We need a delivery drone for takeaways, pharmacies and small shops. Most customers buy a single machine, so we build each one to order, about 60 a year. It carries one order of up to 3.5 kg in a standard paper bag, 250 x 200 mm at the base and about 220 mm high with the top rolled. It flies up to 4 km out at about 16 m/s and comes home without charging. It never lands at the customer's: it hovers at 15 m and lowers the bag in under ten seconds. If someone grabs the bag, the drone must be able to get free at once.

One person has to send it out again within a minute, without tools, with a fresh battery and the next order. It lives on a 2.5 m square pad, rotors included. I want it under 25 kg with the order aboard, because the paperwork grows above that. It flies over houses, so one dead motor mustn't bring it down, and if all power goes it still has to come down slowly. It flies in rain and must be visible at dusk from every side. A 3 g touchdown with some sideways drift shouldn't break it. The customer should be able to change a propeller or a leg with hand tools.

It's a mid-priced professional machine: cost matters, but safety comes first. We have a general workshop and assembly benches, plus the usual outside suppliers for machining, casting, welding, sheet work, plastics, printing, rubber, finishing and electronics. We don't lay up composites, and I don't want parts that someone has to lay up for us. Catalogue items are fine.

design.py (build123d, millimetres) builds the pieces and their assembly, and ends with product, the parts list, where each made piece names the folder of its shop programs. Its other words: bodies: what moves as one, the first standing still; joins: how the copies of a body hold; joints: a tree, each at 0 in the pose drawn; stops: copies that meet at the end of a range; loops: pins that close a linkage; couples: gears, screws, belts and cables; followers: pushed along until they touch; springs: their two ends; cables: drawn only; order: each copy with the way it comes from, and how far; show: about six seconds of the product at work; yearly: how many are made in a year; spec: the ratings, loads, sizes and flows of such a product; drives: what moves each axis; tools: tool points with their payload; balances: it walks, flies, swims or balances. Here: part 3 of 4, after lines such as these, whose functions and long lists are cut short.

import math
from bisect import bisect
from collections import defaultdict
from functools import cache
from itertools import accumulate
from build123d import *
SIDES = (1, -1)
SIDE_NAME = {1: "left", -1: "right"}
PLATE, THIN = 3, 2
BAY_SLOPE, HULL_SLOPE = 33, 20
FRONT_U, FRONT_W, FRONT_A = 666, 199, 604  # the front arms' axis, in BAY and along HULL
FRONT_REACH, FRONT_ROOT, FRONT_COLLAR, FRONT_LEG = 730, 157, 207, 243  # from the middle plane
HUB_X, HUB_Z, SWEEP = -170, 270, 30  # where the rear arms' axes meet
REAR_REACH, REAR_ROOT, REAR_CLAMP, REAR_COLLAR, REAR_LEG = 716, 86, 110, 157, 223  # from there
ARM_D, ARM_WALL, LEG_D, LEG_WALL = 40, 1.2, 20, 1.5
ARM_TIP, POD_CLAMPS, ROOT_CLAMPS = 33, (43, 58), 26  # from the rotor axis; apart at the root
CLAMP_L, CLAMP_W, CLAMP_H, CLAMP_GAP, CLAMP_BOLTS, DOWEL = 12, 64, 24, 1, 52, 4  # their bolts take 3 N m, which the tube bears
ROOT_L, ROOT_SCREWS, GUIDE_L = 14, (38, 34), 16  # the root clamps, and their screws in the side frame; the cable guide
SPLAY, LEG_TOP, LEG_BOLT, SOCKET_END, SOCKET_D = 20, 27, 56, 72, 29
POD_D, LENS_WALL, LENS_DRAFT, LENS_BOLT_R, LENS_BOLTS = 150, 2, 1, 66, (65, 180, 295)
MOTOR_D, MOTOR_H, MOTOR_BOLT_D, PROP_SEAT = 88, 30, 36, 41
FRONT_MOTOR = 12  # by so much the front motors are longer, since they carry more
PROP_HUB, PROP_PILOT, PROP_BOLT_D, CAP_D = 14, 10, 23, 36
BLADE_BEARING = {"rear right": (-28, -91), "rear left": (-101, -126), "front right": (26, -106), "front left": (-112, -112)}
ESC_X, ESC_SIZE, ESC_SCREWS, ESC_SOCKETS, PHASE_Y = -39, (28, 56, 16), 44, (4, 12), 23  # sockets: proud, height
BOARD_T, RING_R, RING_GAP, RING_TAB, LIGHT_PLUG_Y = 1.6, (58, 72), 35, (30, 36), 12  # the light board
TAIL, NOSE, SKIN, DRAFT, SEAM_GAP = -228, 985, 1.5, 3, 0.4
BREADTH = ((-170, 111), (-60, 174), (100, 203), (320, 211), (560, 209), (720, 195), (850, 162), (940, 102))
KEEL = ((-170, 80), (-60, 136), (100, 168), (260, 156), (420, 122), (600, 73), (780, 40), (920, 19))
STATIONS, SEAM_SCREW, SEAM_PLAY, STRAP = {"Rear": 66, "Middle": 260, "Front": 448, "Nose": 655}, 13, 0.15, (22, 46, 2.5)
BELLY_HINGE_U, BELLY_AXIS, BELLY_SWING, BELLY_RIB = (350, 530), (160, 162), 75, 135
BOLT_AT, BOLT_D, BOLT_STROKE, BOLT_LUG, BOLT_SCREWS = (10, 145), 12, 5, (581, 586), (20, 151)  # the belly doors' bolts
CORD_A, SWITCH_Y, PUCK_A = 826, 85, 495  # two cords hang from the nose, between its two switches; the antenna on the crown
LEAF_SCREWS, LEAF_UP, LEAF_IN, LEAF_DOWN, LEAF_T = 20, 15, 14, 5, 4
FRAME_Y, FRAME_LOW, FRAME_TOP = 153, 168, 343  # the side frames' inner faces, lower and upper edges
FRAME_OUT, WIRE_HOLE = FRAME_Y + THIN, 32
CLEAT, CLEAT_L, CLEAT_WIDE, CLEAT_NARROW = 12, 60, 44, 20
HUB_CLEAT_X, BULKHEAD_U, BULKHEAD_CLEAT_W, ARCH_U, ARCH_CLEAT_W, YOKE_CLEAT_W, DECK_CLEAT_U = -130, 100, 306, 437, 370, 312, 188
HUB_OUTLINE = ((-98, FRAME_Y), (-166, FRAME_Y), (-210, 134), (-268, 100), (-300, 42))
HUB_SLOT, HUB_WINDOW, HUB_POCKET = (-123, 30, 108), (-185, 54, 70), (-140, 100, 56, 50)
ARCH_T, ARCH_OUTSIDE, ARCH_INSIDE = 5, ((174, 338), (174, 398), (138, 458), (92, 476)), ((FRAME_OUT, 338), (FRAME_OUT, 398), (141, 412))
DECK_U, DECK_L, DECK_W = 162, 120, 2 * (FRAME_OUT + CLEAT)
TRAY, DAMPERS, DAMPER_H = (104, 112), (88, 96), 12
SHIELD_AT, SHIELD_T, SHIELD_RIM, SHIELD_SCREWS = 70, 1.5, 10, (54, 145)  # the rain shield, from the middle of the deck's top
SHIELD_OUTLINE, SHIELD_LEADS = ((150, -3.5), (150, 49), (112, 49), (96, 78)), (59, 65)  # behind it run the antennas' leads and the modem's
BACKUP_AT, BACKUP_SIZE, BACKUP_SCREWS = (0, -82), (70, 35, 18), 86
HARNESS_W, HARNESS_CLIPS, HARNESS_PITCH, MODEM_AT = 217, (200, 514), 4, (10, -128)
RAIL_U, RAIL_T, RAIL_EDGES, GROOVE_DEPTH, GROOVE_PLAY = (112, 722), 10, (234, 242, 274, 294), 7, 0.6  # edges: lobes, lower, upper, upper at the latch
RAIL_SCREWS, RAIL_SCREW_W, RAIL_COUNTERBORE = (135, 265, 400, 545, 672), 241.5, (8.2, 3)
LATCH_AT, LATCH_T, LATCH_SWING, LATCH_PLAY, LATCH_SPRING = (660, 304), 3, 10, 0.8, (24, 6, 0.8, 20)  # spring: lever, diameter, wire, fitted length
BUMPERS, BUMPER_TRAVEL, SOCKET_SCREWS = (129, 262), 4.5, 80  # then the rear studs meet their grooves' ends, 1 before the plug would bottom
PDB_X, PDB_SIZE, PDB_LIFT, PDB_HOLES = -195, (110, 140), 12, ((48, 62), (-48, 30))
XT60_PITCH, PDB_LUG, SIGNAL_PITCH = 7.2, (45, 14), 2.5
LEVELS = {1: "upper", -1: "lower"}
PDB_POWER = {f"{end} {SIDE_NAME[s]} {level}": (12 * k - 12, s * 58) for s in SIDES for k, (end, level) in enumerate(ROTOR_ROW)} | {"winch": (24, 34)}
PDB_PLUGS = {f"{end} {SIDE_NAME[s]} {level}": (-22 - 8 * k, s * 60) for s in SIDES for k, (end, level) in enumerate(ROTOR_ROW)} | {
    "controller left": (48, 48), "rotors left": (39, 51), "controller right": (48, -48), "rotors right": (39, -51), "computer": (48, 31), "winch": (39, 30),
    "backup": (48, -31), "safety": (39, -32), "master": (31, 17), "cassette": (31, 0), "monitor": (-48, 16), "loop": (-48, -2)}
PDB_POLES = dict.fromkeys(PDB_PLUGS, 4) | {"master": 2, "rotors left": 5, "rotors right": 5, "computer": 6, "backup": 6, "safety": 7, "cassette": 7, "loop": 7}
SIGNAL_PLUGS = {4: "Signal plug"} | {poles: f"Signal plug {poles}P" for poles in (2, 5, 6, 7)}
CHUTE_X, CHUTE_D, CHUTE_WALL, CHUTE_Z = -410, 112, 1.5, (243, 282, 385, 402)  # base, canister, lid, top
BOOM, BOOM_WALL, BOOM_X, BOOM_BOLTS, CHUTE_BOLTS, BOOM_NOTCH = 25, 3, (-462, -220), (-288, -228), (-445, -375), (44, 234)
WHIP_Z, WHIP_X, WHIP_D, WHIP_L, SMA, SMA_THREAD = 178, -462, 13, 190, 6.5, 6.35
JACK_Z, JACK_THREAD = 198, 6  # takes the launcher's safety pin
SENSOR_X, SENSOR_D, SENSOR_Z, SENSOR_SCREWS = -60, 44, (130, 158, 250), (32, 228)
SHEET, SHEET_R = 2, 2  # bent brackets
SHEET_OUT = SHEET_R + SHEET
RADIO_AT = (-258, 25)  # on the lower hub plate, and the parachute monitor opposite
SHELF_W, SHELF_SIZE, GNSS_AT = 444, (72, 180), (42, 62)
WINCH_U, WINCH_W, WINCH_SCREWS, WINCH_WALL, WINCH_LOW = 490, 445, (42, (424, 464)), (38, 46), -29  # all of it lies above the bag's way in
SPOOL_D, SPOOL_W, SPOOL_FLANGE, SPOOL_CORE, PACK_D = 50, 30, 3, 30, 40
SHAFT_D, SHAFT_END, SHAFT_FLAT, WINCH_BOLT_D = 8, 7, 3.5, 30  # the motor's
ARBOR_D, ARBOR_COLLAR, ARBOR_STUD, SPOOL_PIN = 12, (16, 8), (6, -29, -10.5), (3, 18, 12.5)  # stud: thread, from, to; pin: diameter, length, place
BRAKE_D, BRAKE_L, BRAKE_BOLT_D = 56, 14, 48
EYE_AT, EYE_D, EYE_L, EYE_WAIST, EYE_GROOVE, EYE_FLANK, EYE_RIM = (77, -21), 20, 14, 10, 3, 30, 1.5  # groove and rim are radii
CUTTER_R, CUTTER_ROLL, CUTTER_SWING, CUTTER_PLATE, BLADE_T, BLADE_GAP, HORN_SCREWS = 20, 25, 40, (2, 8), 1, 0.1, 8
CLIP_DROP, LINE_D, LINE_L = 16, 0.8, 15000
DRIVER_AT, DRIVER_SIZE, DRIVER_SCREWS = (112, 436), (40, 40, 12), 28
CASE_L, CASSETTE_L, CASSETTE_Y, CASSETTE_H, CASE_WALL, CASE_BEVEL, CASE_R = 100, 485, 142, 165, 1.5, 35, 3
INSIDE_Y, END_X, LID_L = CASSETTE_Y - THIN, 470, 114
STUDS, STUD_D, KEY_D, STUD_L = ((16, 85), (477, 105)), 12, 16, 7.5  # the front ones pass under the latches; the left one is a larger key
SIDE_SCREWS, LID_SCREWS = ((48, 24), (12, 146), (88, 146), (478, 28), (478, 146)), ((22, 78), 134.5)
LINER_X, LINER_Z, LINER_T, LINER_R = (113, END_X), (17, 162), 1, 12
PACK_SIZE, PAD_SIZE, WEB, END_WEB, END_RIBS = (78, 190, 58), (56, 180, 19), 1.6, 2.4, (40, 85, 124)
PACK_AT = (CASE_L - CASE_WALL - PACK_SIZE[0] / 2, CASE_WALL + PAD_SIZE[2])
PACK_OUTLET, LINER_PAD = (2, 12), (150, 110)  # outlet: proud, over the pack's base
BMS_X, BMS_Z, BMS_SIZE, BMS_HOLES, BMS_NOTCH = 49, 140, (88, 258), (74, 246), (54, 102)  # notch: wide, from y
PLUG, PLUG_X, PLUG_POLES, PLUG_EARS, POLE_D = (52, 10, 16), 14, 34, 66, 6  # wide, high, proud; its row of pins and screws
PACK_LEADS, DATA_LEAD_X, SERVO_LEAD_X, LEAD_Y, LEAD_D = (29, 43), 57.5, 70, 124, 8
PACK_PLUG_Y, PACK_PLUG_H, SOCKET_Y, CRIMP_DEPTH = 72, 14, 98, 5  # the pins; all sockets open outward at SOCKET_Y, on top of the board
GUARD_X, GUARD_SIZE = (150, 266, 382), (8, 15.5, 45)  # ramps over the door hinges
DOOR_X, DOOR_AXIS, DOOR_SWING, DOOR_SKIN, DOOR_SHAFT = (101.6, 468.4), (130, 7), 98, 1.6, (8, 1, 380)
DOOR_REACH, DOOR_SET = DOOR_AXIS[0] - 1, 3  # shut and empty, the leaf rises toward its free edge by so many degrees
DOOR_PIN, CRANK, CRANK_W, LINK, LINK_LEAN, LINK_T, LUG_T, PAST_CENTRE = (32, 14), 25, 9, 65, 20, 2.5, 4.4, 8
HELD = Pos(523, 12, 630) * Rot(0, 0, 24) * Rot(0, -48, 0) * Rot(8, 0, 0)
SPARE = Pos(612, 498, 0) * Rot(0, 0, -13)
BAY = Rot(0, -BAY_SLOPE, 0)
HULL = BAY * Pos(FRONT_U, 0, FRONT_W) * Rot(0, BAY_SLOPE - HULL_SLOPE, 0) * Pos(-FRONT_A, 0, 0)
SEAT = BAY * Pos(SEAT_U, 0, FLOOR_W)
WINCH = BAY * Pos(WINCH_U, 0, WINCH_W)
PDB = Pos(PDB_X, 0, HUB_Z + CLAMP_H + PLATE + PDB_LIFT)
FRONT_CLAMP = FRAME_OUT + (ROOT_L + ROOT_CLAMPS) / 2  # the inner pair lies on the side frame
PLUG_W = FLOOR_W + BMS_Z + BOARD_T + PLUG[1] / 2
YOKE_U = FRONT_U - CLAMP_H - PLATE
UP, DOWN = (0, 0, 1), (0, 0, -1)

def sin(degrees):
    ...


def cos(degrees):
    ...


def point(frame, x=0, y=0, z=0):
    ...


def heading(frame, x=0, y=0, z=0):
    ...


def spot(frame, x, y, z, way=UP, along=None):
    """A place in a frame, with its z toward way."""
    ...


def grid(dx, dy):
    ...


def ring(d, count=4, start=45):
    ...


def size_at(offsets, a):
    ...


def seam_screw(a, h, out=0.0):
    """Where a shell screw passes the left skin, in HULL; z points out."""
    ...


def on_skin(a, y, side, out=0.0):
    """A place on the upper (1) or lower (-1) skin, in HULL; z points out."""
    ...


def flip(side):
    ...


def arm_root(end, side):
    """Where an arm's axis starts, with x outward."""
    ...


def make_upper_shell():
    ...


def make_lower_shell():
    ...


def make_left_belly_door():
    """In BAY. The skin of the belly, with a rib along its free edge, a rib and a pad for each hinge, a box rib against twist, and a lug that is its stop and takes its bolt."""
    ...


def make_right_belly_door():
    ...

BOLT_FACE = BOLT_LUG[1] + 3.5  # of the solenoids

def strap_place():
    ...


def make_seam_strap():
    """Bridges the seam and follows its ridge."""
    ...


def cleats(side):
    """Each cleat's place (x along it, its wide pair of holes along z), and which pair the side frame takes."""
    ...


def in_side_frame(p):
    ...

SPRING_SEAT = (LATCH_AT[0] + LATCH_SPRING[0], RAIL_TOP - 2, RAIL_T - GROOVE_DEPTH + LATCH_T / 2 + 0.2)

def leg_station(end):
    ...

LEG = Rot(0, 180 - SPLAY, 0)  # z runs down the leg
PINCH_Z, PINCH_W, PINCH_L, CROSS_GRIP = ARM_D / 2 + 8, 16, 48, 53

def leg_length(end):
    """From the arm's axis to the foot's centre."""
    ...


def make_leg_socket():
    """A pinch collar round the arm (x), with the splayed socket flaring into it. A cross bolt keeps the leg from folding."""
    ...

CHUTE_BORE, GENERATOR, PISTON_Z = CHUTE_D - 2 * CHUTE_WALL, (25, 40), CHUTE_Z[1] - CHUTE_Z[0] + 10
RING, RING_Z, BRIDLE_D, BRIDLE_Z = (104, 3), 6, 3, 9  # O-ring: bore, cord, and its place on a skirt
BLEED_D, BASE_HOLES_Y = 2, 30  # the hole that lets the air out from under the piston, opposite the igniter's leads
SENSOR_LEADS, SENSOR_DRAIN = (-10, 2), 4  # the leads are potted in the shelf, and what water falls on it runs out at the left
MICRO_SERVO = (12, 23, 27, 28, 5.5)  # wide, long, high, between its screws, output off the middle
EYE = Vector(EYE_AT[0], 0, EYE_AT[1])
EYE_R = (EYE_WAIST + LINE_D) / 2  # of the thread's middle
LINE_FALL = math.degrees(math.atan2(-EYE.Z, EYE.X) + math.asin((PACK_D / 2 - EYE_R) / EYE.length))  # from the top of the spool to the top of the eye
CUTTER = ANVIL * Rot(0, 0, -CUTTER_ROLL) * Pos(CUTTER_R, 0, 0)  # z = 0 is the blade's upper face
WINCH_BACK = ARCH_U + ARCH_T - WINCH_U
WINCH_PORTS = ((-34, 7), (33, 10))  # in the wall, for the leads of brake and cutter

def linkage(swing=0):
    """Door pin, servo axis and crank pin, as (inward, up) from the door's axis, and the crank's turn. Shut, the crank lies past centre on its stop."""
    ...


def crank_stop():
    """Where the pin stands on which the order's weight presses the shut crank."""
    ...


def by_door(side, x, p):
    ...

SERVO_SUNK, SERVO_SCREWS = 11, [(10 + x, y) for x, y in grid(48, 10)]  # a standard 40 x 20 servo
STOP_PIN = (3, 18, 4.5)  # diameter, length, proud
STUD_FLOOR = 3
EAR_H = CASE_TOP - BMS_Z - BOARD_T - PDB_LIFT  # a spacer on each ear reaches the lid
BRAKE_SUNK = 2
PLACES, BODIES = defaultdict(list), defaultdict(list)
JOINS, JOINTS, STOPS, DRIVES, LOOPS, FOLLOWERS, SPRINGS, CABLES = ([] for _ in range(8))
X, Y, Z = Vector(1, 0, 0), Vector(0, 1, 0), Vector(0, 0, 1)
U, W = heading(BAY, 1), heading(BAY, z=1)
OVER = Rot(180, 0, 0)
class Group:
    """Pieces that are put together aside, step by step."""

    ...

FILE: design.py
# Screws in tapped metal and inserts, studs and link pins go in with thread locker; all others have lock nuts or cut their own thread.
SCREWS = {f"{kind} M{d}x{length}": (standard, d, length) for kind, standard, sizes in (
    ("Cap screw", "ISO4762", ((2, 3), (3, 25), (3, 35), (3, 60), (4, 12), (4, 25), (4, 60), (5, 10), (5, 35), (5, 40), (5, 65))),
    ("Button screw", "ISO7380", ((3, 6), (3, 8), (3, 10), (3, 16), (4, 8), (4, 12), (4, 16), (4, 20)))) for d, length in sizes}
SCREWS |= {f"Tapping screw {d}x{length}": ("TAPPING", d, length) for d, length in ((2.2, 6.5), (2.9, 9.5))}


def hinge(name, on, at, axis, by=None, rating=None, **more):
    """With by and rating (rated, peak, speed), a driven one."""
    JOINTS.append({"name": name, "type": "hinge", "on": on, "moves": name, "at": at, "axis": axis, **more})
    if by:
        DRIVES.append({"joint": name, "by": by, **dict(zip(("rated", "peak", "speed"), rating))})


def wire(d, colour, corners, body="frame"):
    """A cable along straight runs, with each corner rounded to four diameters, or as far as the runs allow."""
    runs = [b - a for a, b in zip(corners, corners[1:])]
    wanted = [0, *(4 * d * math.tan(math.radians(a.get_angle(b)) / 2) for a, b in zip(runs, runs[1:])), 0]
    share = [min(1, (run.length - 0.5) / (a + b or 1)) for run, a, b in zip(runs, wanted, wanted[1:])]
    back = [0, *(want * min(pair) for want, pair in zip(wanted[1:], zip(share, share[1:]))), 0]
    through = [[body, p, run.normalized()] for k, run in enumerate(runs)
               for p in (corners[k] + run.normalized() * back[k], corners[k + 1] - run.normalized() * back[k + 1])]
    CABLES.append({"d": d, "finish": f"{colour} plastic", "through": through})


CORES = ("red", "black", "white", "yellow")


def ribbon(corners, across=Y, body="frame", cores=CORES):
    """Supply, return and signals side by side."""
    for k, colour in enumerate(cores):
        wire(1.4, colour, [p + across * 1.4 * (k - (len(cores) - 1) / 2) for p in corners], body)


def bay(u, y, w):
    return point(BAY, u, y, w)


def hub_level(z):
    return Pos(0, 0, HUB_Z + z)


def plug_top(name):
    return point(PDB, *PDB_PLUGS[name], BOARD_T + 10)


def pole_top(name, pole):
    """Plus (1) lies toward the middle of the board."""
    x, y = PDB_POWER[name]
    return point(PDB, x, y - pole * math.copysign(XT60_PITCH / 2, y), BOARD_T + 24)


def seating():
    """The swing and the slide that take the cassette from the hands to its seat: (point, axis, angle, travel)."""
    turn = (SEAT * HELD.inverse()).wrapped.Transformation().GetRotation()
    axis = Vector(turn.X(), turn.Y(), turn.Z())
    angle, axis = 2 * math.atan2(axis.length, turn.W()), axis.normalized()
    travel = (HELD.position - SEAT.position).dot(axis) / U.dot(axis)
    start, end = HELD.position, SEAT.position + U * travel
    return (start + end) / 2 + axis.cross(end - start) / (2 * math.tan(angle / 2)), axis, math.degrees(angle), travel


SWING_AT, SWING_AXIS, SWING, SLIDE = seating()
SEATED = {"cassette.turn": SWING, "cassette.slide": SLIDE}
CRANK_SWING = round(linkage(DOOR_SWING)[3])
BOLTS_DRAWN = {f"{SIDE_NAME[s]} bolt": BOLT_STROKE for s in SIDES}
HARNESS_Y = FRAME_Y - 4.5


def bracket_group(s, station_name):
    holder, a = Group(f"{SIDE_NAME[s]} {station_name.lower()} bracket"), STATIONS[station_name]
    bracket = holder.fit(f"{station_name} shell bracket", HULL * flip(s) * Pos(a, FRAME_OUT, 0), join=(f"Side frame-{1 + (s < 0)}", "glue"))
    holder.fit("Insert M3x4", *(HULL * flip(s) * seam_screw(a, k * SEAM_SCREW, -SKIN - SEAM_PLAY) for k in SIDES), join=(bracket, "press"))  # knurled and melted in
    return holder


def side_group(s):
    """A side frame with its rail, latch, cleats and shell brackets."""
    name, group = SIDE_NAME[s], Group(f"{SIDE_NAME[s]} side")
    outside, inside = (lambda u, w, y=y, way=way: spot(BAY, u, s * y, w, (0, s * way, 0)) for y, way in ((FRAME_OUT, 1), (FRAME_Y, -1)))
    flat = lambda y, t: BAY * Pos(0, s * y + t / 2, 0) * Rot(90, 0, 0)  # a plate whose middle lies at y
    frame = group.fit("Side frame", flat(FRAME_Y + THIN / 2, THIN))
    for place, pitch in cleats(s).values():
        within = abs(place.position.Y) < FRAME_Y
        group.fit("Cleat", place, way=Y * (-s if within else s))
        group.screw("Button screw M4x12", *((outside if within else inside)(*in_side_frame(point(place, k * pitch / 2))) for k in SIDES))
    rail = group.fit(f"{name.title()} rail", BAY * Pos(0, s * FRAME_Y, 0) * Rot(90, 90 - 90 * s, 0))
    under_head = RAIL_T - RAIL_COUNTERBORE[1]
    group.screw("Button screw M4x16", *(inside(u, RAIL_SCREW_W) * Pos(0, 0, under_head) for u in RAIL_SCREWS), grip=under_head + THIN)
    group.fit("Cable clip", *(spot(BAY, u, s * FRAME_Y, HARNESS_W, (0, -s, 0), (1, 0, 0)) for u in HARNESS_CLIPS), join=(frame, "glue"))
    middle, seat = FRAME_Y - SPRING_SEAT[2], SPRING_SEAT
    spring = group.fit("Latch spring", BAY * Pos(seat[0], s * middle, seat[1]))
    latch = group.fit("Latch", flat(middle, LATCH_T) * Pos(LATCH_AT), way=W, body=f"{name} latch")
    group.fit("Latch pivot", inside(*LATCH_AT))
    group.fit("Lock nut M4", outside(*LATCH_AT))
    hinge(f"{name} latch", "frame", bay(LATCH_AT[0], s * middle, LATCH_AT[1]), Y, range=[0, LATCH_SWING])
    STOPS.extend({"joint": f"{name} latch", "at": at, "between": [latch, rail]} for at in (0, LATCH_SWING))
    SPRINGS.append({"copy": spring, "from": ["frame", bay(seat[0], s * middle, seat[1])], "to": [f"{name} latch", bay(seat[0], s * middle, seat[1] + LATCH_SPRING[3])]})
    for station_name in ("Rear", "Middle", "Front"):
        group.take(bracket_group(s, station_name), Y * s, 20)
    return group


def clamp_seat(group, name, place, behind=0):
    """A half that a tube is laid in, with its pin, which stands out behind it by so much."""
    seat = Group(f"{name.lower()} {len(PLACES[name])}")
    half = seat.fit(name, place)
    seat.fit("Spring pin 4x8", place * Pos(0, 0, -CLAMP_H - behind), join=(half, "press"))
    group.take(seat, heading(place, z=1), 40)
    return half


def clamp_caps(group, name, places, seats, arm):
    caps = group.fit(name, *(place * OVER for place in places), way=heading(places[0], z=1))
    JOINS.extend([half, arm, "clamp"] for half in seats + caps)


def clamp_bolts(places, side=1):
    """On the plate behind the caps (1) or the seats (-1)."""
    return [place * flip(side) * Pos(0, k * CLAMP_BOLTS / 2, CLAMP_H + PLATE) for place in places for k in SIDES]


def pod_place(end, s):
    """x points from the rotor axis along the arm."""
    return arm_root(end, s) * Pos(REAR_REACH if end == "rear" else FRONT_REACH, 0, 0) * Rot(0, 0, 180)


def rotor_place(end, s, level):
    """On the motor's base, with x along the blades."""
    return Pos(pod_place(end, s).position) * Rot(0, 0, BLADE_BEARING[f"{end} {SIDE_NAME[s]}"][level < 0]) * flip(level) * Pos(0, 0, CLAMP_H + PLATE)


def spin(end, s, level):
    """1 is anticlockwise. Neighbours, and the two rotors of a pod, turn against each other."""
    return s * level * (1 if end == "rear" else -1)


ESC_EDGE = ESC_X + ESC_SIZE[0] / 2 + ESC_SOCKETS[0]

def motor_group(end, s, level):
    """A motor plate with its motor, its controller and their leads."""
    name, inner = f"{end} {SIDE_NAME[s]} {LEVELS[level]} rotor", pod_place(end, s) * flip(level) * Pos(0, 0, CLAMP_H)
    group, outer, out = Group(name), inner * Pos(0, 0, PLATE), heading(inner, z=1)
    group.fit("Motor plate", inner)
    group.fit("Motor controller", inner * Pos(ESC_X, 0, 0) * OVER)
    group.screw("Button screw M3x8", *(outer * Pos(ESC_X, k * ESC_SCREWS / 2, 0) for k in SIDES))
    motor, more = ("Front motor", FRONT_MOTOR) if end == "front" else ("Motor", 0)
    _, stator, *_, bell = group.unit([(f"{motor} base", outer), (f"{motor} stator", outer), *((f"{motor} bearing", outer * Pos(0, 0, z)) for z in (2, 19 + more)),
                                      (f"{motor} bell", rotor_place(end, s, level), name)], out)
    group.screw("Button screw M4x8", *(inner * Pos(x, y) * OVER for x, y in ring(MOTOR_BOLT_D)))
    hinge(name, "frame", outer.position, Z * spin(end, s, level), [stator, bell], (2.9 if more else 1.6, 3.2, 16500))  # in hover 1.9 N m in front and 1.3 behind; the propeller takes the peak at 2750 rpm
    for y in (PHASE_Y - 3.5, PHASE_Y, PHASE_Y + 3.5):
        wire(2.6, "black", [point(inner, ESC_EDGE, y - 2, -ESC_SOCKETS[1]), point(inner, 0, y, -ESC_SOCKETS[1]), point(outer, 0, y)])
    if level < 0:  # this controller feeds the light board
        lead = ((ESC_EDGE, -ESC_SOCKETS[1]), (ESC_EDGE + 9, -ESC_SOCKETS[1]), (ESC_EDGE + 9, 2 - CLAMP_H), (-RING_TAB[0], BOARD_T / 2 - CLAMP_H))
        ribbon([point(inner, x, -LIGHT_PLUG_Y, z) for x, z in lead], heading(inner, 0, 1), cores=CORES[:2])
    return group


def arm_group(end, s):
    """An arm with its pod, leg and collar."""
    group, pod, root = Group(f"{end} {SIDE_NAME[s]} arm"), pod_place(end, s), arm_root(end, s)
    clamps, inward = [pod * Pos(x, 0, 0) for x in POD_CLAMPS], heading(pod, 1)
    group.take(motor_group(end, s, -1), Z, 50)
    seats = [clamp_seat(group, "Arm clamp", clamps[0]), group.fit("Arm clamp", clamps[1])]
    group.fit("Pod lens", pod * OVER, way=Z, travel=60)
    group.fit("Light board", pod * Pos(0, 0, -BOARD_T / 2))
    arm = group.fit(f"{end.title()} arm", pod, travel=60)
    clamp_caps(group, "Arm clamp", clamps, seats, arm)
    group.fit("Pod lens", pod)
    group.take(motor_group(end, s, 1), Z, 50)
    group.screw("Cap screw M5x65", *clamp_bolts(clamps), grip=2 * (CLAMP_H + PLATE))
    group.screw("Cap screw M3x60", *(pod * Rot(0, 0, t) * Pos(LENS_BOLT_R, 0, CLAMP_H + PLATE) for t in LENS_BOLTS), grip=2 * (CLAMP_H + PLATE))
    socket, strut = root * Pos(REAR_LEG if end == "rear" else FRONT_LEG, 0, 0), Group(f"{end} {SIDE_NAME[s]} leg")
    down = heading(socket * LEG, z=1)
    strut.fit("Leg socket", socket, join=(arm, "clamp"))
    leg_tube = strut.fit(f"{end.title()} leg", socket * LEG, travel=60)
    strut.screw("Cap screw M3x35", spot(socket * LEG, 0, (SOCKET_D + 1) / 2, LEG_BOLT, (0, 1, 0)), grip=SOCKET_D + 1)
    strut.fit("Foot", socket * LEG * Pos(0, 0, leg_length(end)), way=down, join=(leg_tube, "glue"))
    group.take(strut, inward, 180)
    group.fit("Cable guide", spot(socket, 0, 0, 0, (-1, 0, 0), UP), travel=160, join=(arm, "glue"))
    group.screw("Cap screw M4x25", spot(socket, 0, PINCH_W / 2, PINCH_Z, (0, 1, 0)), grip=PINCH_W)
    group.screw("Cap screw M4x60", spot(socket, 0, CROSS_GRIP / 2, 0, (0, 1, 0)), grip=CROSS_GRIP)
    group.fit("Arm collar", spot(root, REAR_COLLAR if end == "rear" else FRONT_COLLAR, 0, 0, (-1, 0, 0)), travel=90, join=(arm, "press"))  # stretched on
    return group, arm


def frame_run(start, s, k):
    """The way of lead k from the distribution board along a side frame."""
    lane, w = s * (100 + HARNESS_PITCH * k), HARNESS_W + HARNESS_PITCH * (3 - k)
    return [start, start + Z * (368 + k - start.Z), bay(86, lane, 385), bay(86, lane, w), bay(86, s * HARNESS_Y, w), bay(585, s * HARNESS_Y, w)]


def arm_harness(end, s):
    """For each rotor a power pair and a CAN cable of its own, from the distribution board through the tube to its controller."""
    pod, root, name = pod_place(end, s), arm_root(end, s), f"{end} {SIDE_NAME[s]}"
    leads = [(3.6, "red" if pole > 0 else "black", pole_top(f"{name} {LEVELS[level]}", pole), -level * (4 + 2.5 * pole), level) for level in SIDES for pole in SIDES]
    leads += [(3, "grey", plug_top(f"{name} {LEVELS[level]}"), 5 * level, level) for level in SIDES]
    for k, (d, colour, start, y, level) in enumerate(leads):
        z, off = level * (CLAMP_H - ESC_SOCKETS[1]), HARNESS_PITCH * (2.5 - k)
        if end == "rear":
            lane, high, rise = Vector(HUB_SLOT[0], s * (26 + 4.5 * k), 0), Z * (356 + k), 4 * level
            way = [start, start + high - Z * start.Z, lane + high, lane + Z * (HUB_Z + rise), point(root, 46, s * off, rise), point(root, REAR_ROOT + 40, s * off, rise)]
        else:
            way = [*frame_run(start, s, k), *(bay(u, s * across, FRONT_W + 0.9 * off) for u, across in ((630, HARNESS_Y), (FRONT_U, HARNESS_Y), (FRONT_U, FRONT_ROOT + 18)))]
        wire(d, colour, [*way, point(pod, leg_station(end) + 2 * GUIDE_L, y, z), point(pod, ESC_EDGE, y, z)])


def mount_arm(line, end, s):
    """Pins locate both seats on the first plate, and the inner one clocks the arm. Each arm is bolted before the next one comes."""
    places = [spot(BAY, FRONT_U, s * (FRONT_CLAMP - k * ROOT_CLAMPS / 2), FRONT_W, (1, 0, 0), (0, 1, 0)) if end == "front" else
              arm_root(end, s) * Pos(REAR_CLAMP - k * ROOT_CLAMPS / 2, 0) for k in SIDES]
    seats = [clamp_seat(line, "Root seat", place, behind) for place, behind in zip(places, (2, 4.2))]
    group, arm = arm_group(end, s)
    line.take(group, heading(places[0], z=1), 60)
    clamp_caps(line, "Root cap", places, seats, arm)
    line.screw("Cap screw M5x40", *clamp_bolts(places, -1))
    if end == "front":
        line.screw("Button screw M4x12", *(spot(BAY, FRONT_U + u, s * FRAME_Y, FRONT_W + w, (0, -s, 0)) for u, w in grid(*ROOT_SCREWS)))
        line.fit("Grommet", spot(BAY, FRONT_U, s * FRAME_OUT, FRONT_W, (0, -s, 0)), travel=10)
    arm_harness(end, s)
    return places


def hub_group():
    """The upper hub plate with the spacers of the distribution board."""
    group = Group("upper hub")
    group.fit("Hub plate", hub_level(CLAMP_H))
    group.fit("Edge trim", hub_level(CLAMP_H) * Pos(HUB_SLOT[0], 0), travel=10)
    for x, y in PDB_HOLES:
        group.fit("Spacer", *(hub_level(CLAMP_H + PLATE) * Pos(PDB_X + x, s * y) for s in SIDES))
        group.screw("Button screw M3x8", *(hub_level(CLAMP_H) * Pos(PDB_X + x, s * y) * OVER for s in SIDES))
    return group


def distribution_group():
    group, top = Group("distribution board"), PDB * Pos(0, 0, BOARD_T)
    soldered = (group.fit("Distribution board", PDB), "solder")
    group.fit("Power plug", *(top * Pos(x, y) * Rot(0, 0, 180 * (y < 0)) for x, y in PDB_POWER.values()), join=soldered)
    for poles, plug in SIGNAL_PLUGS.items():
        group.fit(plug, *(top * Pos(at) for name, at in PDB_PLUGS.items() if PDB_POLES[name] == poles), join=soldered)
    group.fit("Power terminal", *(top * Pos(PDB_LUG[0], s * PDB_LUG[1]) for s in SIDES), join=soldered)
    socket = bay(BULKHEAD_U - 10, 0, PLUG_W + PLUG[1] / 2 + 3.5)
    for s, colour in zip(SIDES, ("red", "black")):
        start, end = point(top, PDB_LUG[0], s * PDB_LUG[1], 11), socket + Y * s * PDB_LUG[1]
        wire(LEAD_D, colour, [start, start + Vector(9, 0, 15), end + W * 17, end])
    start = plug_top("cassette")
    wire(3, "grey", [start, start + Z * (342 - start.Z), socket + W * 22.5, socket])
    return group


def avionics_group():
    """The deck with its units."""
    group, deck = Group("avionics"), BAY * Pos(DECK_U, 0, FRAME_TOP)
    top, tray = deck * Pos(0, 0, THIN), deck * Pos(0, 0, THIN + DAMPER_H)
    taped = (group.fit("Deck", deck), "glue")  # foam tape, which peels off
    group.fit("Damper", *(top * Pos(at) for at in grid(*DAMPERS)))
    group.screw("Button screw M3x6", *(deck * Pos(at) * OVER for at in grid(*DAMPERS)))
    group.fit("Rain shield", top)
    group.screw("Tapping screw 2.9x9.5", *(deck * Pos(SHIELD_SCREWS[0], s * SHIELD_SCREWS[1]) * OVER for s in SIDES))
    on_tray = (group.fit("Avionics tray", tray), "glue")
    group.screw("Button screw M3x6", *(tray * Pos(*at, THIN) for at in grid(*DAMPERS)))
    group.fit("Flight controller", *(tray * Pos(0, s * 22, THIN) for s in SIDES), join=on_tray)
    group.fit("Vision computer", top * Pos(0, 100), join=taped)
    group.fit("Backup battery", top * Pos(BACKUP_AT))
    group.fit("Battery cover", top * Pos(BACKUP_AT))
    group.screw("Button screw M3x10", *(top * Pos(BACKUP_AT) * Pos(s * BACKUP_SCREWS / 2, 0, 3) for s in SIDES), grip=3 + THIN)
    group.fit("Modem", top * Pos(MODEM_AT), join=taped)
    ends = {f"{plug} {SIDE_NAME[s]}": point(tray, -38, s * y, THIN + 6) for s in SIDES for plug, y in (("controller", 34), ("rotors", 24))}
    for plug, end in (ends | {"computer": point(top, -45, 88, 10), "backup": point(top * Pos(BACKUP_AT), -BACKUP_SIZE[0] / 2, 10.5, 9)}).items():
        start = plug_top(plug)
        ribbon([start, start + Z * (32 if plug.startswith("rotors") else 24), end - U * 34, end])
    ribbon([point(top, 40, -128, 7), point(top, SHIELD_LEADS[1], -128, 7), point(top, SHIELD_LEADS[1], 100, 7), point(top, 45, 100, 7)], W)
    return group


def sensor_group():
    group, post = Group("sensors"), Pos(SENSOR_X, 0, 0)
    housing = group.fit("Sensor housing", post)
    for lead, (name, x, y) in zip(SENSOR_LEADS, (("Camera", -10, 72), ("Range finder", 6, 78))):
        group.fit(name, post * Pos(x, 0, SENSOR_Z[1]) * OVER, join=(housing, "glue"))
        start = point(post, lead, 0, SENSOR_Z[1])
        ribbon([start, start + Z * (SENSOR_Z[2] + 7 - start.Z), bay(91, y - 12, 300), bay(91, y, FRAME_TOP + THIN + 10), bay(DECK_U - 45, y, FRAME_TOP + THIN + 10)])
    group.fit("Sensor window", post * Pos(0, 0, SENSOR_Z[0] + THIN) * OVER, join=(housing, "glue"))
    return group


LINE_AT = point(WINCH, *EYE) + X * EYE_R
LINE_RATIO = math.pi * PACK_D / 360  # of a full spool; it falls by up to 25% as the spool empties


def winch_group():
    group, axle, (inner, outer), (screw_y, rows) = Group("winch"), WINCH * Rot(-90, 0, 0), WINCH_WALL, WINCH_SCREWS
    along = lambda y, x=0, z=0, way=1: spot(WINCH, x, y, z, (0, way, 0), (1, 0, 0))
    housing = group.fit("Winch housing", WINCH)
    melted = (housing, "press")  # knurled and melted in
    group.fit("Insert M4x8", *(spot(BAY, ARCH_U + ARCH_T, s * screw_y, w, (-1, 0, 0)) for s in SIDES for w in rows), along(EYE_L / 2, *EYE_AT, -1), join=melted)
    group.fit("Insert M3x4", *(along(inner, x, z, -1) for x, z in ring(BRAKE_BOLT_D, 3, 90)), join=melted)
    pivot, (_, _, high, pitch, off) = WINCH * CUTTER, MICRO_SERVO
    servo = group.unit([("Cutter servo", pivot), ("Cutter horn", pivot, "cutter")], heading(pivot, z=1), 25)
    group.screw("Tapping screw 2.2x6.5", *(pivot * Pos(0, off + s * pitch / 2, CUTTER_PLATE[1] + 1.5) for s in SIDES))
    group.fit("Cutter blade", pivot, body="cutter", path=[heading(pivot, z=-0.5), -Y * 70])
    group.screw("Cap screw M2x3", *(pivot * Pos(x, y, -BLADE_T) * OVER for x, y in ring(HORN_SCREWS, 2, 0)), body="cutter")
    group.fit("Cutter anvil", pivot * Pos(-CUTTER_R, 0, BLADE_GAP), travel=20, join=(housing, "glue"))
    group.fit("Thread eye", along(0, *EYE_AT, -1))
    group.screw("Button screw M4x20", along(-EYE_L / 2, *EYE_AT, -1))
    stator, rotor = group.unit([("Winch stator", along(outer)), ("Winch rotor", along(outer), "spool")], Y, 50)
    group.screw("Button screw M3x10", *(along(inner + 3, x, z, -1) for x, z in ring(WINCH_BOLT_D)))
    _, disc = group.unit([("Winch brake", along(inner, way=-1)), ("Brake disc", along(inner) * Rot(0, 180, 0), "spool")], -Y, 90)
    group.screw("Button screw M3x16", *(along(inner - BRAKE_L + BRAKE_SUNK, x, z, -1) for x, z in ring(BRAKE_BOLT_D, 3, 90)))
    shaft = group.fit("Spool shaft", axle, way=-Y, body="spool")
    pin = group.fit("Spring pin 3x18", spot(axle, -SPOOL_PIN[1] / 2, 0, SPOOL_PIN[2], (1, 0, 0)), travel=18, body="spool", join=(shaft, "press"))
    JOINS.extend([[pin, rotor, "press"], [disc, rotor, "glue"]])
    reel = Group("reel", "spool")
    spool = reel.fit("Spool", axle)
    reel.fit("Thread", axle, join=(spool, "linked"), in_place="wound")
    group.take(reel, -Y, 60)
    group.fit("Spool nut", along(-SPOOL_W / 2, way=-1), travel=20, body="spool")
    clip = group.fit("Bag clip", Pos(LINE_AT - Z * CLIP_DROP), way=-Z, body="line")
    opened = SEATED | BOLTS_DRAWN | {f"{SIDE_NAME[s]} crank": CRANK_SWING for s in SIDES}
    hinge("spool", "frame", WINCH.position, Y, [stator, rotor], (0.9, 2, 11400), range=[0, LINE_L / LINE_RATIO], after=opened)
    DRIVES[-1]["brake"] = True  # 1.3 N m stops the order from 4 m/s within a metre, with 65 to 87 N on the thread
    JOINTS.append({"name": "line", "type": "cord", "on": "frame", "moves": "line", "at": LINE_AT, "range": [0, LINE_L], "after": opened})  # once cut, thread and clip stay with the bag
    hinge("cutter", "frame", pivot.position, heading(pivot, z=1), servo, (0.3, 0.9, 500), range=[0, CUTTER_SWING])
    over = lambda at, r, fall: ["frame", point(WINCH * Pos(at) * Rot(0, fall, 0), z=r), heading(WINCH * Rot(0, fall, 0), 1)]
    falls = (LINE_FALL, (LINE_FALL + 90 + BAY_SLOPE) / 2, 90 + BAY_SLOPE)
    CABLES.append({"d": LINE_D, "finish": "white plastic", "through": [over(Vector(), PACK_D / 2, LINE_FALL), *(over(EYE, EYE_R, fall) for fall in falls)]})
    CABLES.append({"d": LINE_D, "finish": "white plastic", "through": [["frame", LINE_AT, -Z], ["line", LINE_AT - Z * CLIP_DROP, -Z]]})
    at, side, front = lambda *p: point(WINCH, *p), DRIVER_AT[0] - DRIVER_SIZE[0] / 2, WINCH_BACK + DRIVER_SIZE[2]
    to_motor = lambda z: [at(front - 4, side, z), at(front - 4, outer + 3.5, z), at(-math.sqrt(21 ** 2 - z ** 2), outer + 3.5, z)]
    for z in (-5, -2, 1):
        wire(2, "black", to_motor(z))
    ribbon(to_motor(-11), W)  # the encoder
    (x, z), brake_y = WINCH_PORTS[0], inner - BRAKE_L / 2
    ribbon([at(front - 3, side, z), at(x, side - 20, z), at(x, brake_y, z), at(-math.sqrt((BRAKE_D / 2) ** 2 - z ** 2), brake_y, z)], W, cores=CORES[:2])
    (x, z), end = WINCH_PORTS[1], point(CUTTER, 0, off - 3, 4 + high)
    ribbon([at(front, side + 6, z), at(x, side + 6, z), at(x, end.Y, z), at(*end)], W, cores=CORES[:3])
    for k, (d, colour, start) in enumerate(((3, "grey", plug_top("winch")), (2.6, "black", pole_top("winch", -1)), (2.6, "red", pole_top("winch", 1)))):
        y, u, under = DRIVER_AT[0] + 16 - 4 * k, WINCH_U + front - 6, DRIVER_AT[1] - DRIVER_SIZE[1] / 2
        wire(d, colour, [start, start + Z * (380 + 3 * k - start.Z), bay(120, y, 398), bay(u, y, under - 16), bay(u, y, under)])
    return group, clip


def arch_group():
    """The arch with the winch, its driver and the satellite antennas."""
    group, (y, (lower, upper)) = Group("arch"), WINCH_SCREWS
    behind = lambda y, w, gap=0: spot(BAY, ARCH_U - gap, y, w, (-1, 0, 0), UP)
    group.fit("Arch", BAY * Pos(ARCH_U, 0, 0) * Plane.YZ.location)
    group.fit("Winch driver", spot(BAY, ARCH_U + ARCH_T, *DRIVER_AT, (1, 0, 0), (0, 1, 0)))
    group.screw("Button screw M3x10", *(behind(DRIVER_AT[0], DRIVER_AT[1] + s * DRIVER_SCREWS / 2) for s in SIDES))
    winch, clip = winch_group()
    group.take(winch, U, 30)
    group.screw("Button screw M4x12", *(behind(s * y, upper) for s in SIDES))
    shelf = group.fit("Antenna shelf", behind(0, SHELF_W))
    group.screw("Button screw M4x12", *(behind(s * y, lower, SHEET) for s in SIDES))
    level = bay(ARCH_U - SHEET_OUT, 0, SHELF_W) + Z * SHEET_OUT - X * GNSS_AT[0]
    group.fit("Satellite antenna", *(Pos(level + Y * s * GNSS_AT[1]) for s in SIDES), join=(shelf, "glue"))
    for s in SIDES:
        start, end = level + Vector(-24, s * GNSS_AT[1], 5), bay(DECK_U + 38, s * 22, FRAME_TOP + 2 * THIN + DAMPER_H + 6)
        u, over = DECK_U + SHIELD_LEADS[0], FRAME_TOP + THIN + SHIELD_OUTLINE[-1][1] + 3
        ribbon([start, start - X * 22, bay(u, s * 22, over), end + U * (u - end.dot(U)), end])
    return group, clip


def bolt_group():
    """Springs shoot the bolts into the belly doors; they are drawn in hover, when no wind presses on the doors."""
    group, (y, w), u = Group("door bolts"), BOLT_AT, BOLT_FACE + 22
    holder = group.fit("Bolt holder", BAY)
    for s in SIDES:
        name, seat = f"{SIDE_NAME[s]} bolt", spot(BAY, BOLT_FACE, s * y, w, (1, 0, 0))
        solenoid, plunger = group.unit([("Lock solenoid", seat), ("Lock plunger", seat, name)], -U, 30)
        JOINS.append([solenoid, holder, "glue"])
        JOINTS.append({"name": name, "type": "slide", "on": "frame", "moves": name, "at": seat.position, "axis": U, "range": [0, BOLT_STROKE]})
        DRIVES.append({"joint": name, "by": [solenoid, plunger], "rated": 1, "peak": 2, "speed": 100})
        STOPS.append({"joint": name, "at": BOLT_STROKE, "between": [plunger, solenoid]})
        start, out, low = (ARCH_U + ARCH_T + 6, DRIVER_AT[0] + DRIVER_SIZE[0] / 2, 424 + 2 * s), FRAME_OUT + 4 - s, FRAME_LOW - 5 + s
        way = [start, (start[0], 142, start[2]), (520, out, 362 + 2 * s), (u, out, 352 + 2 * s), (u, out, low), (u, s * y, low), (u, s * y, w + BOLT_D / 2)]
        ribbon([bay(*p) for p in way], (U + W * 0.6).normalized(), cores=CORES[:2])
    return group


def shell_group(level):
    """The upper shell with the modem's antenna, or the lower one with both switches, which a hand reaches from in front, outside the rotors."""
    group, skin = Group(f"{LEVELS[level]} shell"), lambda a, y, out: HULL * on_skin(a, y, level, out)
    group.fit(f"{LEVELS[level].title()} shell", HULL)
    if level > 0:
        group.fit("Modem antenna", skin(PUCK_A, 0, 0.05))
        group.fit("Antenna nut", skin(PUCK_A, 0, -SKIN - SEAM_PLAY) * OVER, travel=12)
        start, end = skin(PUCK_A, 0, -10).position, bay(DECK_U + MODEM_AT[0] + 20, MODEM_AT[1], FRAME_TOP + THIN + 14)
        wire(2.5, "black", [start, skin(PUCK_A, 0, -21).position, bay(590, -60, 426), bay(540, -122, 422), bay(460, -128, 402), end + W * 40, end])
        return group
    group.fit("Safety switch", skin(CORD_A, -SWITCH_Y, 0.05))
    group.fit("Stop nut", skin(CORD_A, -SWITCH_Y, -SKIN - SEAM_PLAY) * OVER)
    group.fit("Master switch", place := skin(CORD_A, SWITCH_Y, -SKIN - SEAM_PLAY), way=heading(place, z=-1))
    group.fit("Switch nut", skin(CORD_A, SWITCH_Y, 0.05), travel=20)
    for s, plug, deep in ((-1, "safety", -32), (1, "master", -SKIN - 15)):
        way = [bay(u, s * HARNESS_Y, FRAME_LOW + 5) for u in (620, 740)]
        wire(3, "grey", [*frame_run(plug_top(plug), s, 6), *way, bay(800, s * 130, 158), skin(CORD_A, s * SWITCH_Y, deep - 10).position, skin(CORD_A, s * SWITCH_Y, deep).position])
    return group


TAIL_EDGE = HUB_OUTLINE[-1][0] - 6  # where leads pass behind the hub plates


def boom_sleeves(group, bolts):
    group.fit("Boom sleeve", *(Pos(x, 0, CHUTE_Z[0] - BOOM) for x in bolts), way=-Z, travel=BOOM)


def fit_radios(line, plate):
    """The radio and the parachute monitor, on the lower hub plate."""
    (x, y), z = RADIO_AT, HUB_Z - CLAMP_H
    line.fit("Radio", Pos(x, -y, z), join=(plate, "glue"))
    line.fit("Parachute monitor", Pos(x, y, z), join=(plate, "glue"))
    end = bay(DECK_U - 38, -10, FRAME_TOP + 2 * THIN + DAMPER_H + 6)
    ribbon([Vector(x + 22, -16, 257), Vector(HUB_SLOT[0] - 6, -16, 257), Vector(HUB_SLOT[0] - 6, -6, 300), Vector(HUB_SLOT[0] - 6, -6, 352), end - U * 10, end])
    ribbon([Vector(x, -y, z + 16), Vector(x, -y, HUB_Z + 4), Vector(x, y, HUB_Z + 4), Vector(x, y, z + 8)], X, cores=CORES[1:3])  # the pilot's own termination signal
    for plug, lane in (("monitor", 27), ("loop", 20)):
        start = plug_top(plug)
        ribbon([start, start + Z * 10, Vector(x - 6, lane, start.Z + 10), Vector(x - 14, lane, 302), Vector(TAIL_EDGE, lane, 302), Vector(TAIL_EDGE, lane, z + 4), Vector(x - 22, lane, z + 4)])


def load_launcher(group):
    base = Pos(CHUTE_X, 0, CHUTE_Z[0])
    cup = Group("launcher base")
    floor = cup.fit("Launcher base", base)
    cup.fit("Insert M5x8", *(Pos(x, 0, CHUTE_Z[0]) * OVER for x in CHUTE_BOLTS), join=(floor, "press"))  # knurled and melted in
    group.take(cup, Z, 40)
    bracket = spot(Location(), WHIP_X + SHEET_OUT, 0, CHUTE_Z[0] - BOOM, DOWN, (-1, 0, 0))
    boom_sleeves(group, CHUTE_BOLTS)
    group.fit("Antenna bracket", bracket)
    group.screw("Cap screw M5x35", *(Pos(x, 0, CHUTE_Z[0] - BOOM - sheet) * OVER for x, sheet in zip(CHUTE_BOLTS, (SHEET, 0))))
    jack = spot(Location(), WHIP_X + SHEET, 0, JACK_Z, (-1, 0, 0))
    group.fit("Safety jack", jack, way=X, travel=20)
    group.fit("Switch nut", jack * Pos(0, 0, SHEET), travel=12)
    group.fit("Whip antenna", spot(Location(), WHIP_X, 0, WHIP_Z, (-1, 0, 0)))
    group.fit("Antenna nut", spot(Location(), WHIP_X + SHEET, 0, WHIP_Z, (1, 0, 0)), travel=12)
    group.fit("Gas generator", base * Pos(0, 0, 4), join=(floor, "glue"))
    canister = group.fit("Canister", Pos(CHUTE_X, 0, CHUTE_Z[1]), join=(floor, "glue"))
    for name, place, s in (("Launcher piston", base * Pos(0, 0, PISTON_Z), 1), ("Canister lid", Pos(CHUTE_X, 0, CHUTE_Z[2]), -1)):
        plug = Group(name.lower())
        plug.fit(name, place)
        seal = plug.fit("Launcher ring", place * Pos(0, 0, s * RING_Z), way=-Z, travel=10)
        JOINS.append([seal, canister, "press"])  # it slides when the generator fires, once and in an emergency only
        group.take(plug, Z, 110)
        if s > 0:
            group.fit("Packed parachute", place * Pos(0, 0, 2), travel=130)
    run, side, back, tags = CHUTE_Z[0] - BOOM / 2, BOOM / 2 + 2, RADIO_AT[0] - 22, point(jack, z=-18).X
    for lead in (((back, side - 1, 250), (TAIL_EDGE, side, 250), (TAIL_EDGE, side, run), (-405, side, run), (-420, side, JACK_Z + 8), (-428, 2, JACK_Z + 2), (tags, 2, JACK_Z + 2)),
                 ((tags, 2, JACK_Z - 2), (CHUTE_X - 16, 2, JACK_Z - 2), (CHUTE_X, BASE_HOLES_Y, JACK_Z + 10), (CHUTE_X, BASE_HOLES_Y, 274), (CHUTE_X, GENERATOR[0] / 2, 274))):
        ribbon([Vector(p) for p in lead], (X + Z).normalized(), cores=("orange", "black"))
    wire(2.5, "black", [Vector(p) for p in ((back, -side, 257), (TAIL_EDGE, -side, 257), (TAIL_EDGE, -side, run), (-395, -side, run), (-395, -side, 205), (-410, 0, WHIP_Z), (WHIP_X + 10, 0, WHIP_Z))])
    for s in SIDES:  # the bridle lies along the tail and is looped round each rear arm, so that the boom takes no opening shock
        start, root, r = Vector(CHUTE_X + 48, s * BRIDLE_D, CHUTE_Z[2] + BRIDLE_Z), arm_root("rear", s) * Pos(REAR_COLLAR + 14, 0), (ARM_D + BRIDLE_D) / 2
        out, round_tail = start + X * 22, [point(HULL, a, s * (size_at(BREADTH, a) + 10), 4) for a in (-222, -200, -175)]
        wire(BRIDLE_D, "white", [start, out, out + Z * (275 - out.Z), *round_tail, point(root, 0, s * r)])
        CABLES.append({"d": BRIDLE_D, "finish": "white plastic", "through": [["frame", point(root, 0, s * r * cos(t), r * sin(t)), heading(root, 0, -s * sin(t), cos(t))] for t in range(0, 361, 45)]})

def cassette_group(name, frame, body):
    """A cassette: battery, board, doors and their linkages."""
    group, at, ahead = Group(name, body), lambda *p: point(frame, *p), heading(frame, 1)
    on_side = lambda s, x, z, y: spot(frame, x, s * y, z, (0, s, 0))
    case = group.fit("Battery case", frame)
    ends = {s: group.fit(f"{SIDE_NAME[s].title()} case end", frame, way=heading(frame, 0, s), travel=50, join=(case, "glue")) for s in SIDES}
    pad = group.fit("Battery pad", frame * Pos(CASE_L - CASE_WALL - CASE_R - PAD_SIZE[0] / 2, 0, CASE_WALL), travel=170, join=(case, "glue"))
    between = frame * Pos(PACK_AT[0], 0, PACK_AT[1] + PACK_SIZE[2])
    group.fit("Battery pad", between * Pos(CASE_WALL - PACK_AT[0], 0, 0) * Rot(0, 90, 0), way=heading(frame, z=1), travel=120, join=(case, "glue"))
    packs = [group.fit("Battery pack", between * flip(s), way=heading(frame, z=1), travel=150) for s in (-1, 1)]
    JOINS.extend([[packs[0], pad, "glue"], *([pack, case, "glue"] for pack in packs)])  # hook-and-loop tape
    group.fit("Liner pad", frame * Pos(CASE_L, 0, sum(LINER_Z) / 2), way=ahead, join=(case, "glue"))
    end = Group(f"{name} end", body)
    wall = end.fit("End wall", frame)
    pin, servo, crank, _ = linkage()
    for s in SIDES:
        side = f"{'spare ' * (frame is SPARE)}{SIDE_NAME[s]}"
        across, axis, face = lambda x, p, along=UP: spot(frame, *by_door(s, x, p), (1, 0, 0), along), ahead * s, DOOR_X[0] + LUG_T
        toward_crank, origin = lambda p: (0, -s * (crank - p).X, (crank - p).Y), Vector()
        for holder, part, x, k in ((group, ends[s], CASE_L, 0), (end, wall, END_X, 1)):
            holder.fit("Insert M4x8", on_side(s, *STUDS[k], INSIDE_Y), join=(part, "press"))  # knurled and melted in
            holder.fit("Door bush", across(x, origin) * flip(1 - 2 * k))  # its flange is captive between seat and door
        drive = group.unit([("Door servo", across(CASE_L, servo), body), ("Door servo horn", across(CASE_L, servo, toward_crank(servo)), f"{side} crank")], ahead)
        group.screw("Tapping screw 2.9x9.5", *(across(CASE_L, servo) * Pos(x, y, 2.5 - SERVO_SUNK) for x, y in SERVO_SCREWS))
        stop = group.fit("Spring pin 3x18", across(CASE_L + STOP_PIN[2] - STOP_PIN[1], crank_stop()), travel=20, join=(ends[s], "press"))
        STOPS.append({"joint": f"{side} crank", "at": 0, "between": [drive[1], stop]})
        leaf, middle = Group(f"{side} door", f"{side} cargo door"), frame * Pos(sum(DOOR_X) / 2, s * DOOR_AXIS[0], DOOR_AXIS[1])
        door = leaf.fit("Cargo door", middle * Rot(0, 0, 90 + 90 * s))
        leaf.fit("Door shaft", middle * Rot(0, 90, 0), travel=400, join=(door, "glue"))
        leaf.fit("Insert M3x4", across(face, pin), join=(door, "press"))  # knurled and melted in
        group.take(leaf, ahead, 20)
        group.fit("Door link", across(face + 0.25, pin, toward_crank(pin)), travel=10, body=f"{side} link")
        for place, carrier in ((pin, "cargo door"), (crank, "crank")):
            group.fit("Link pin", across(face, place), travel=12, body=f"{side} {carrier}")
        after = {"after": SEATED | BOLTS_DRAWN} if frame is HELD else {}
        hinge(f"{side} crank", body, across(face, servo).position, axis, drive, (2, 3.4, 300), range=[0, CRANK_SWING], **after)
        hinge(f"{side} cargo door", body, middle.position, axis)
        hinge(f"{side} link", f"{side} crank", across(face, crank).position, axis)
        LOOPS.append({"between": [f"{side} link", f"{side} cargo door"], "at": across(face, pin).position, "axis": axis})
        _, y, z = by_door(s, 0, servo)
        to_socket = lambda x, y, high, deep=0: [at(x, s * y, BMS_Z + BOARD_T + high), at(x, s * (SOCKET_Y - deep), BMS_Z + BOARD_T + high)]
        ribbon([at(SERVO_LEAD_X, y, z + 30), *to_socket(SERVO_LEAD_X, abs(y), 2, CRIMP_DEPTH)], ahead, body, CORES[:3])
        z, outlet = PACK_AT[1] + PACK_SIZE[2] + s * PACK_OUTLET[1], s * (PACK_SIZE[1] / 2 + PACK_OUTLET[0])
        wire(3, "grey", [at(DATA_LEAD_X, outlet, z), at(DATA_LEAD_X, s * (LEAD_Y - 10), z), *to_socket(DATA_LEAD_X, LEAD_Y - 10, 2, CRIMP_DEPTH)], body)
        for colour, x, pole, y in zip(("red", "black"), PACK_LEADS, PACK_LEADS[::s], (LEAD_Y, LEAD_Y if s > 0 else LEAD_Y - LEAD_D)):  # the lower pack lies upside down, so its leads cross
            wire(LEAD_D, colour, [at(x, outlet, z), at(x, s * y, z), *to_socket(pole, y, PACK_PLUG_H / 2)], body)
    board, top = Group(f"{name} board", body), frame * Pos(0, 0, BMS_Z + BOARD_T)
    soldered, ears = (board.fit("Battery board", frame * Pos(BMS_X, 0, BMS_Z)), "solder"), [top * Pos(PLUG_X, s * PLUG_EARS / 2) for s in SIDES]
    board.fit("Cassette plug", top, join=soldered)
    board.fit("Spacer", *(ear * Pos(0, 0, EAR_H) for ear in ears))
    board.screw("Button screw M3x16", *(ear * Pos(0, 0, -BOARD_T) * OVER for ear in ears))
    board.fit("Pack plug", *(top * Pos(sum(PACK_LEADS) / 2, s * PACK_PLUG_Y) * Rot(0, 0, 90 - 90 * s) for s in SIDES), join=soldered)
    group.take(board, heading(frame, z=1), 40)
    group.screw("Tapping screw 2.9x9.5", *(top * Pos(BMS_X + x, y) for x, y in grid(*BMS_HOLES)))
    group.take(end, ahead, 20)
    lining = Group(f"{name} liner", body)
    liner = lining.fit("Liner", frame * Pos(sum(LINER_X) / 2, 0, LINER_Z[0]) * Rot(0, 0, 180), join=(wall, "glue"))
    for s in SIDES:
        lining.fit("Hinge guard", *(frame * Pos(x, s * (INSIDE_Y - LINER_T), LINER_Z[0]) * Rot(0, 0, 90 + 90 * s) for x in GUARD_X), way=heading(frame, 0, -s), join=(liner, "glue"))
    group.take(lining, heading(frame, z=1), 160)
    for s in SIDES:
        group.fit("Cassette side", frame * Pos(0, s * (INSIDE_Y + THIN / 2) + THIN / 2, 0) * Rot(90, 0, 0), way=heading(frame, 0, s), join=(liner, "glue"))
        group.screw("Tapping screw 2.9x9.5", *(on_side(s, x, z, CASSETTE_Y) for x, z in SIDE_SCREWS))
        for k, (x, z) in enumerate(STUDS):
            group.fit("Key stud" if (s, k) == (1, 0) else "Guide stud", on_side(s, x, z, CASSETTE_Y))
        group.screw("Cap screw M4x12", *(on_side(s, x, z, CASSETTE_Y + STUD_FLOOR) for x, z in STUDS))
    group.fit("Battery lid", frame * Pos(0, 0, CASSETTE_H - THIN))
    group.screw("Tapping screw 2.9x9.5", *(frame * Pos(x, s * LID_SCREWS[1], CASSETTE_H) for x in LID_SCREWS[0] for s in SIDES))
    group.screw("Button screw M3x6", *(frame * Pos(PLUG_X, s * PLUG_EARS / 2, CASSETTE_H) for s in SIDES))
    return group


def belly_door(line, s):
    """A belly door on its two spring hinges; once its bolt is drawn, the cargo door above it pushes it open."""
    name = f"{SIDE_NAME[s]} belly door"
    group, seats = Group(name, name), [BAY * Pos(u, s * BELLY_AXIS[0], BELLY_AXIS[1]) * Rot(0, 0, 90 - 90 * s) for u in BELLY_HINGE_U]
    door = group.fit(name.capitalize(), BAY)
    for seat in seats:
        group.unit([("Fixed leaf", seat, "frame"), ("Moving leaf", seat, name)], W)
        group.screw("Tapping screw 2.9x9.5", *(seat * Pos(k * LEAF_SCREWS / 2, -LEAF_IN, 2 - LEAF_DOWN) for k in SIDES))
    line.take(group, -W, 60, path=[W * -60], aside={f"Lock plunger-{1 + (s < 0)}": U * BOLT_STROKE})
    line.screw("Button screw M3x6", *(spot(seat, k * LEAF_SCREWS / 2, FRAME_Y - BELLY_AXIS[0], LEAF_UP, (0, -1, 0)) for seat in seats for k in SIDES),
               path=[Y * -40 * s, W * 200])
    hinge(name, "frame", bay(sum(BELLY_HINGE_U) / 2, s * BELLY_AXIS[0], BELLY_AXIS[1]), U * s, range=[0, BELLY_SWING], after=SEATED | BOLTS_DRAWN)
    STOPS.append({"joint": name, "at": 0, "between": [door, "Bolt holder-1"]})
    FOLLOWERS.append({"joint": name, "between": [door, f"Cargo door-{1 + (s < 0)}"], "toward": -1})


def build():
    line, cross = Group("aircraft"), lambda u: BAY * Pos(u, 0, 0) * Plane.YZ.location
    through = lambda s, cleat, pitch, out, way: [spot(cleats(s)[cleat][0], k * pitch / 2, *out, way) for k in SIDES]
    wide = lambda s, cleat, t, up=1: through(s, cleat, CLEAT_WIDE, (0, up * (CLEAT / 2 + t)), (0, 0, up))
    hub_screws = lambda level: [hub_level(level * (CLAMP_H + PLATE)) * Pos(HUB_CLEAT_X + x, y) * flip(level) for x, y in grid(CLEAT_NARROW, 2 * FRAME_Y - CLEAT)]

    # the frame
    line.take(side_group(1), Z, 50)
    wall = Group("bulkhead")
    bulkhead = wall.fit("Bulkhead", cross(BULKHEAD_U))
    wall.fit("Cassette socket", spot(BAY, BULKHEAD_U, 0, PLUG_W, (-1, 0, 0), (0, 1, 0)))
    wall.screw("Button screw M3x8", *(spot(BAY, BULKHEAD_U + THIN, s * SOCKET_SCREWS / 2, PLUG_W, (1, 0, 0)) for s in SIDES))
    bumper, _ = wall.fit("Bumper", *(spot(BAY, BULKHEAD_U + THIN, s * BUMPERS[0], BUMPERS[1], (-1, 0, 0)) for s in SIDES), way=U, join=(bulkhead, "glue"))
    line.take(wall, -Y, 40)
    line.screw("Button screw M4x12", *wide(1, "bulkhead", THIN))
    line.take(side_group(-1), -Y, 60)
    line.screw("Button screw M4x12", *wide(-1, "bulkhead", THIN))
    line.fit("Inner yoke", cross(YOKE_U), way=-W, travel=180)
    line.screw("Button screw M4x12", *(place for s in SIDES for place in wide(s, "yoke", PLATE)))
    lower_hub = line.fit("Hub plate", hub_level(-CLAMP_H - PLATE), way=-X, travel=100)
    line.screw("Button screw M4x12", *hub_screws(-1))
    line.take(bolt_group(), -U, 30)
    line.screw("Tapping screw 2.9x9.5", *(spot(BAY, YOKE_U + PLATE, s * BOLT_SCREWS[0], BOLT_SCREWS[1], (1, 0, 0)) for s in SIDES))
    line.fit("Boom post", Pos(sum(BOOM_BOLTS) / 2, 0, HUB_Z))
    line.fit("Tail boom", Pos(0, 0, CHUTE_Z[0] - BOOM / 2), way=-Z)
    boom_sleeves(line, BOOM_BOLTS)
    line.screw("Cap screw M5x40", *(Pos(x, 0, CHUTE_Z[0] - BOOM) * OVER for x in BOOM_BOLTS))
    fit_radios(line, lower_hub)

    # the arms
    clamps = {(end, s): mount_arm(line, end, s) for end in ("rear", "front") for s in SIDES}
    line.fit("Outer yoke", cross(FRONT_U + CLAMP_H), travel=60)
    line.take(hub_group(), Z, 10, path=[Z * 3, X * -150])
    line.screw("Button screw M4x12", *hub_screws(1))
    line.screw("Cap screw M5x10", *(bolt for places in clamps.values() for bolt in clamp_bolts(places)), *(hub_level(CLAMP_H + PLATE) * Pos(x, 0) for x in BOOM_BOLTS))
    for s in SIDES:
        line.take(bracket_group(s, "Nose"), Y * s, 20)

    # electrics, winch and parachute
    line.take(distribution_group(), Z, 30)
    line.screw("Button screw M3x6", *(PDB * Pos(x, s * y, BOARD_T) for x, y in PDB_HOLES for s in SIDES))
    line.take(avionics_group(), W, 40)
    line.screw("Button screw M4x12", *(place for s in SIDES for place in wide(s, "deck", THIN)))
    arch, clip = arch_group()
    line.take(arch, W, 100)
    line.screw("Button screw M4x12", *(place for s in SIDES for place in wide(s, "arch", ARCH_T, -1)))
    line.take(sensor_group(), -Z, 60)
    line.screw("Tapping screw 2.9x9.5", *(spot(BAY, BULKHEAD_U + THIN, s * SENSOR_SCREWS[0], SENSOR_SCREWS[1], (1, 0, 0)) for s in SIDES))
    load_launcher(line)

    # shells and propellers
    for level in (-1, 1):
        line.take(shell_group(level), Z * level, 260)
        if level < 0:
            for s in SIDES:
                belly_door(line, s)
    for s in SIDES:
        line.fit("Seam strap", HULL * flip(s) * strap_place(), way=Y * s)
        for name, a in STATIONS.items():
            strapped = name == "Rear"
            line.screw(f"Button screw M3x{10 if strapped else 6}", *(HULL * flip(s) * seam_screw(a, k * SEAM_SCREW, SEAM_PLAY + STRAP[2] if strapped else 0.12 if (name, k * s) == ("Nose", -1) else 0.04) for k in SIDES))
    for s, colour, swing in ((1, "white", 30), (-1, "orange", -4)):
        knot, way = point(HULL, CORD_A, 1.1 * s, SKIN + 1 - size_at(KEEL, CORD_A)), heading(HULL, z=-1)
        wire(2, colour, [knot, knot + way * 10, knot + Vector(0, 6 * s, -150), knot + Vector(-swing, 10 * s, -280)])
    for end, s in clamps:
        for level in SIDES:
            name, seat = f"{end} {SIDE_NAME[s]} {LEVELS[level]} rotor", rotor_place(end, s, level) * Pos(0, 0, PROP_SEAT + FRONT_MOTOR * (end == "front"))
            line.fit("Anticlockwise propeller" if spin(end, s, level) > 0 else "Clockwise propeller", seat * Pos(0, 0, PROP_HUB / 2) * flip(level), way=Z * level, body=name)
            line.fit("Propeller cap", seat * Pos(0, 0, PROP_HUB), body=name)
            line.screw("Cap screw M3x25", *(seat * Pos(x, y, PROP_HUB + PLATE) for x, y in ring(PROP_BOLT_D)), body=name)

    # the cassettes
    line.take(cassette_group("cassette", HELD, "cassette"), Z, 200)
    # In the air the hands alone guide the cassette, and line it up in any way; the rails take it over at the mouth
    JOINTS.insert(0, {"name": "cassette", "type": "turn-slide", "on": "frame", "moves": "cassette", "at": SWING_AT, "axis": -U, "about": SWING_AXIS,
                      "range": {"slide": [0, SLIDE], "turn": [0, SWING]}, "comes_out": True, "holds_by": "hand",
                      "after": {"cassette.turn": SWING, "left latch": LATCH_SWING, "right latch": LATCH_SWING}})
    STOPS.append({"joint": "cassette.slide", "at": SLIDE, "between": ["Battery case-1", bumper]})
    spare = cassette_group("spare cassette", SPARE, "spare")
    spare.fit("Paper bag", SPARE * Pos(sum(LINER_X) / 2, 0, DOOR_AXIS[1] + DOOR_REACH * sin(DOOR_SET)), travel=170, body="bag")
    line.take(spare, X, 200)
    for name, on, way in (("spare", "frame", X), ("bag", "spare", Z)):
        JOINTS.insert(0, {"name": name, "type": "slide", "on": on, "moves": name, "at": SPARE.position, "axis": way, "range": [0, 170], "loose": True})
    return line.steps, clip


ORDER, CLIP = build()

if __name__ == "__main__":
    def copies(name, piece):
        return [place * piece for place in PLACES[name]]

    assembly = Compound(children=[
        *copies("Upper shell", make_upper_shell()),  # Upper shell
        *copies("Lower shell", make_lower_shell()),  # Lower shell
        *copies("Left belly door", make_left_belly_door()),  # Left belly door
        *copies("Right belly door", make_right_belly_door()),  # Right belly door
        *copies("Seam strap", make_seam_strap()),  # Seam strap
        *copies("Leg socket", make_leg_socket()),  # Leg socket
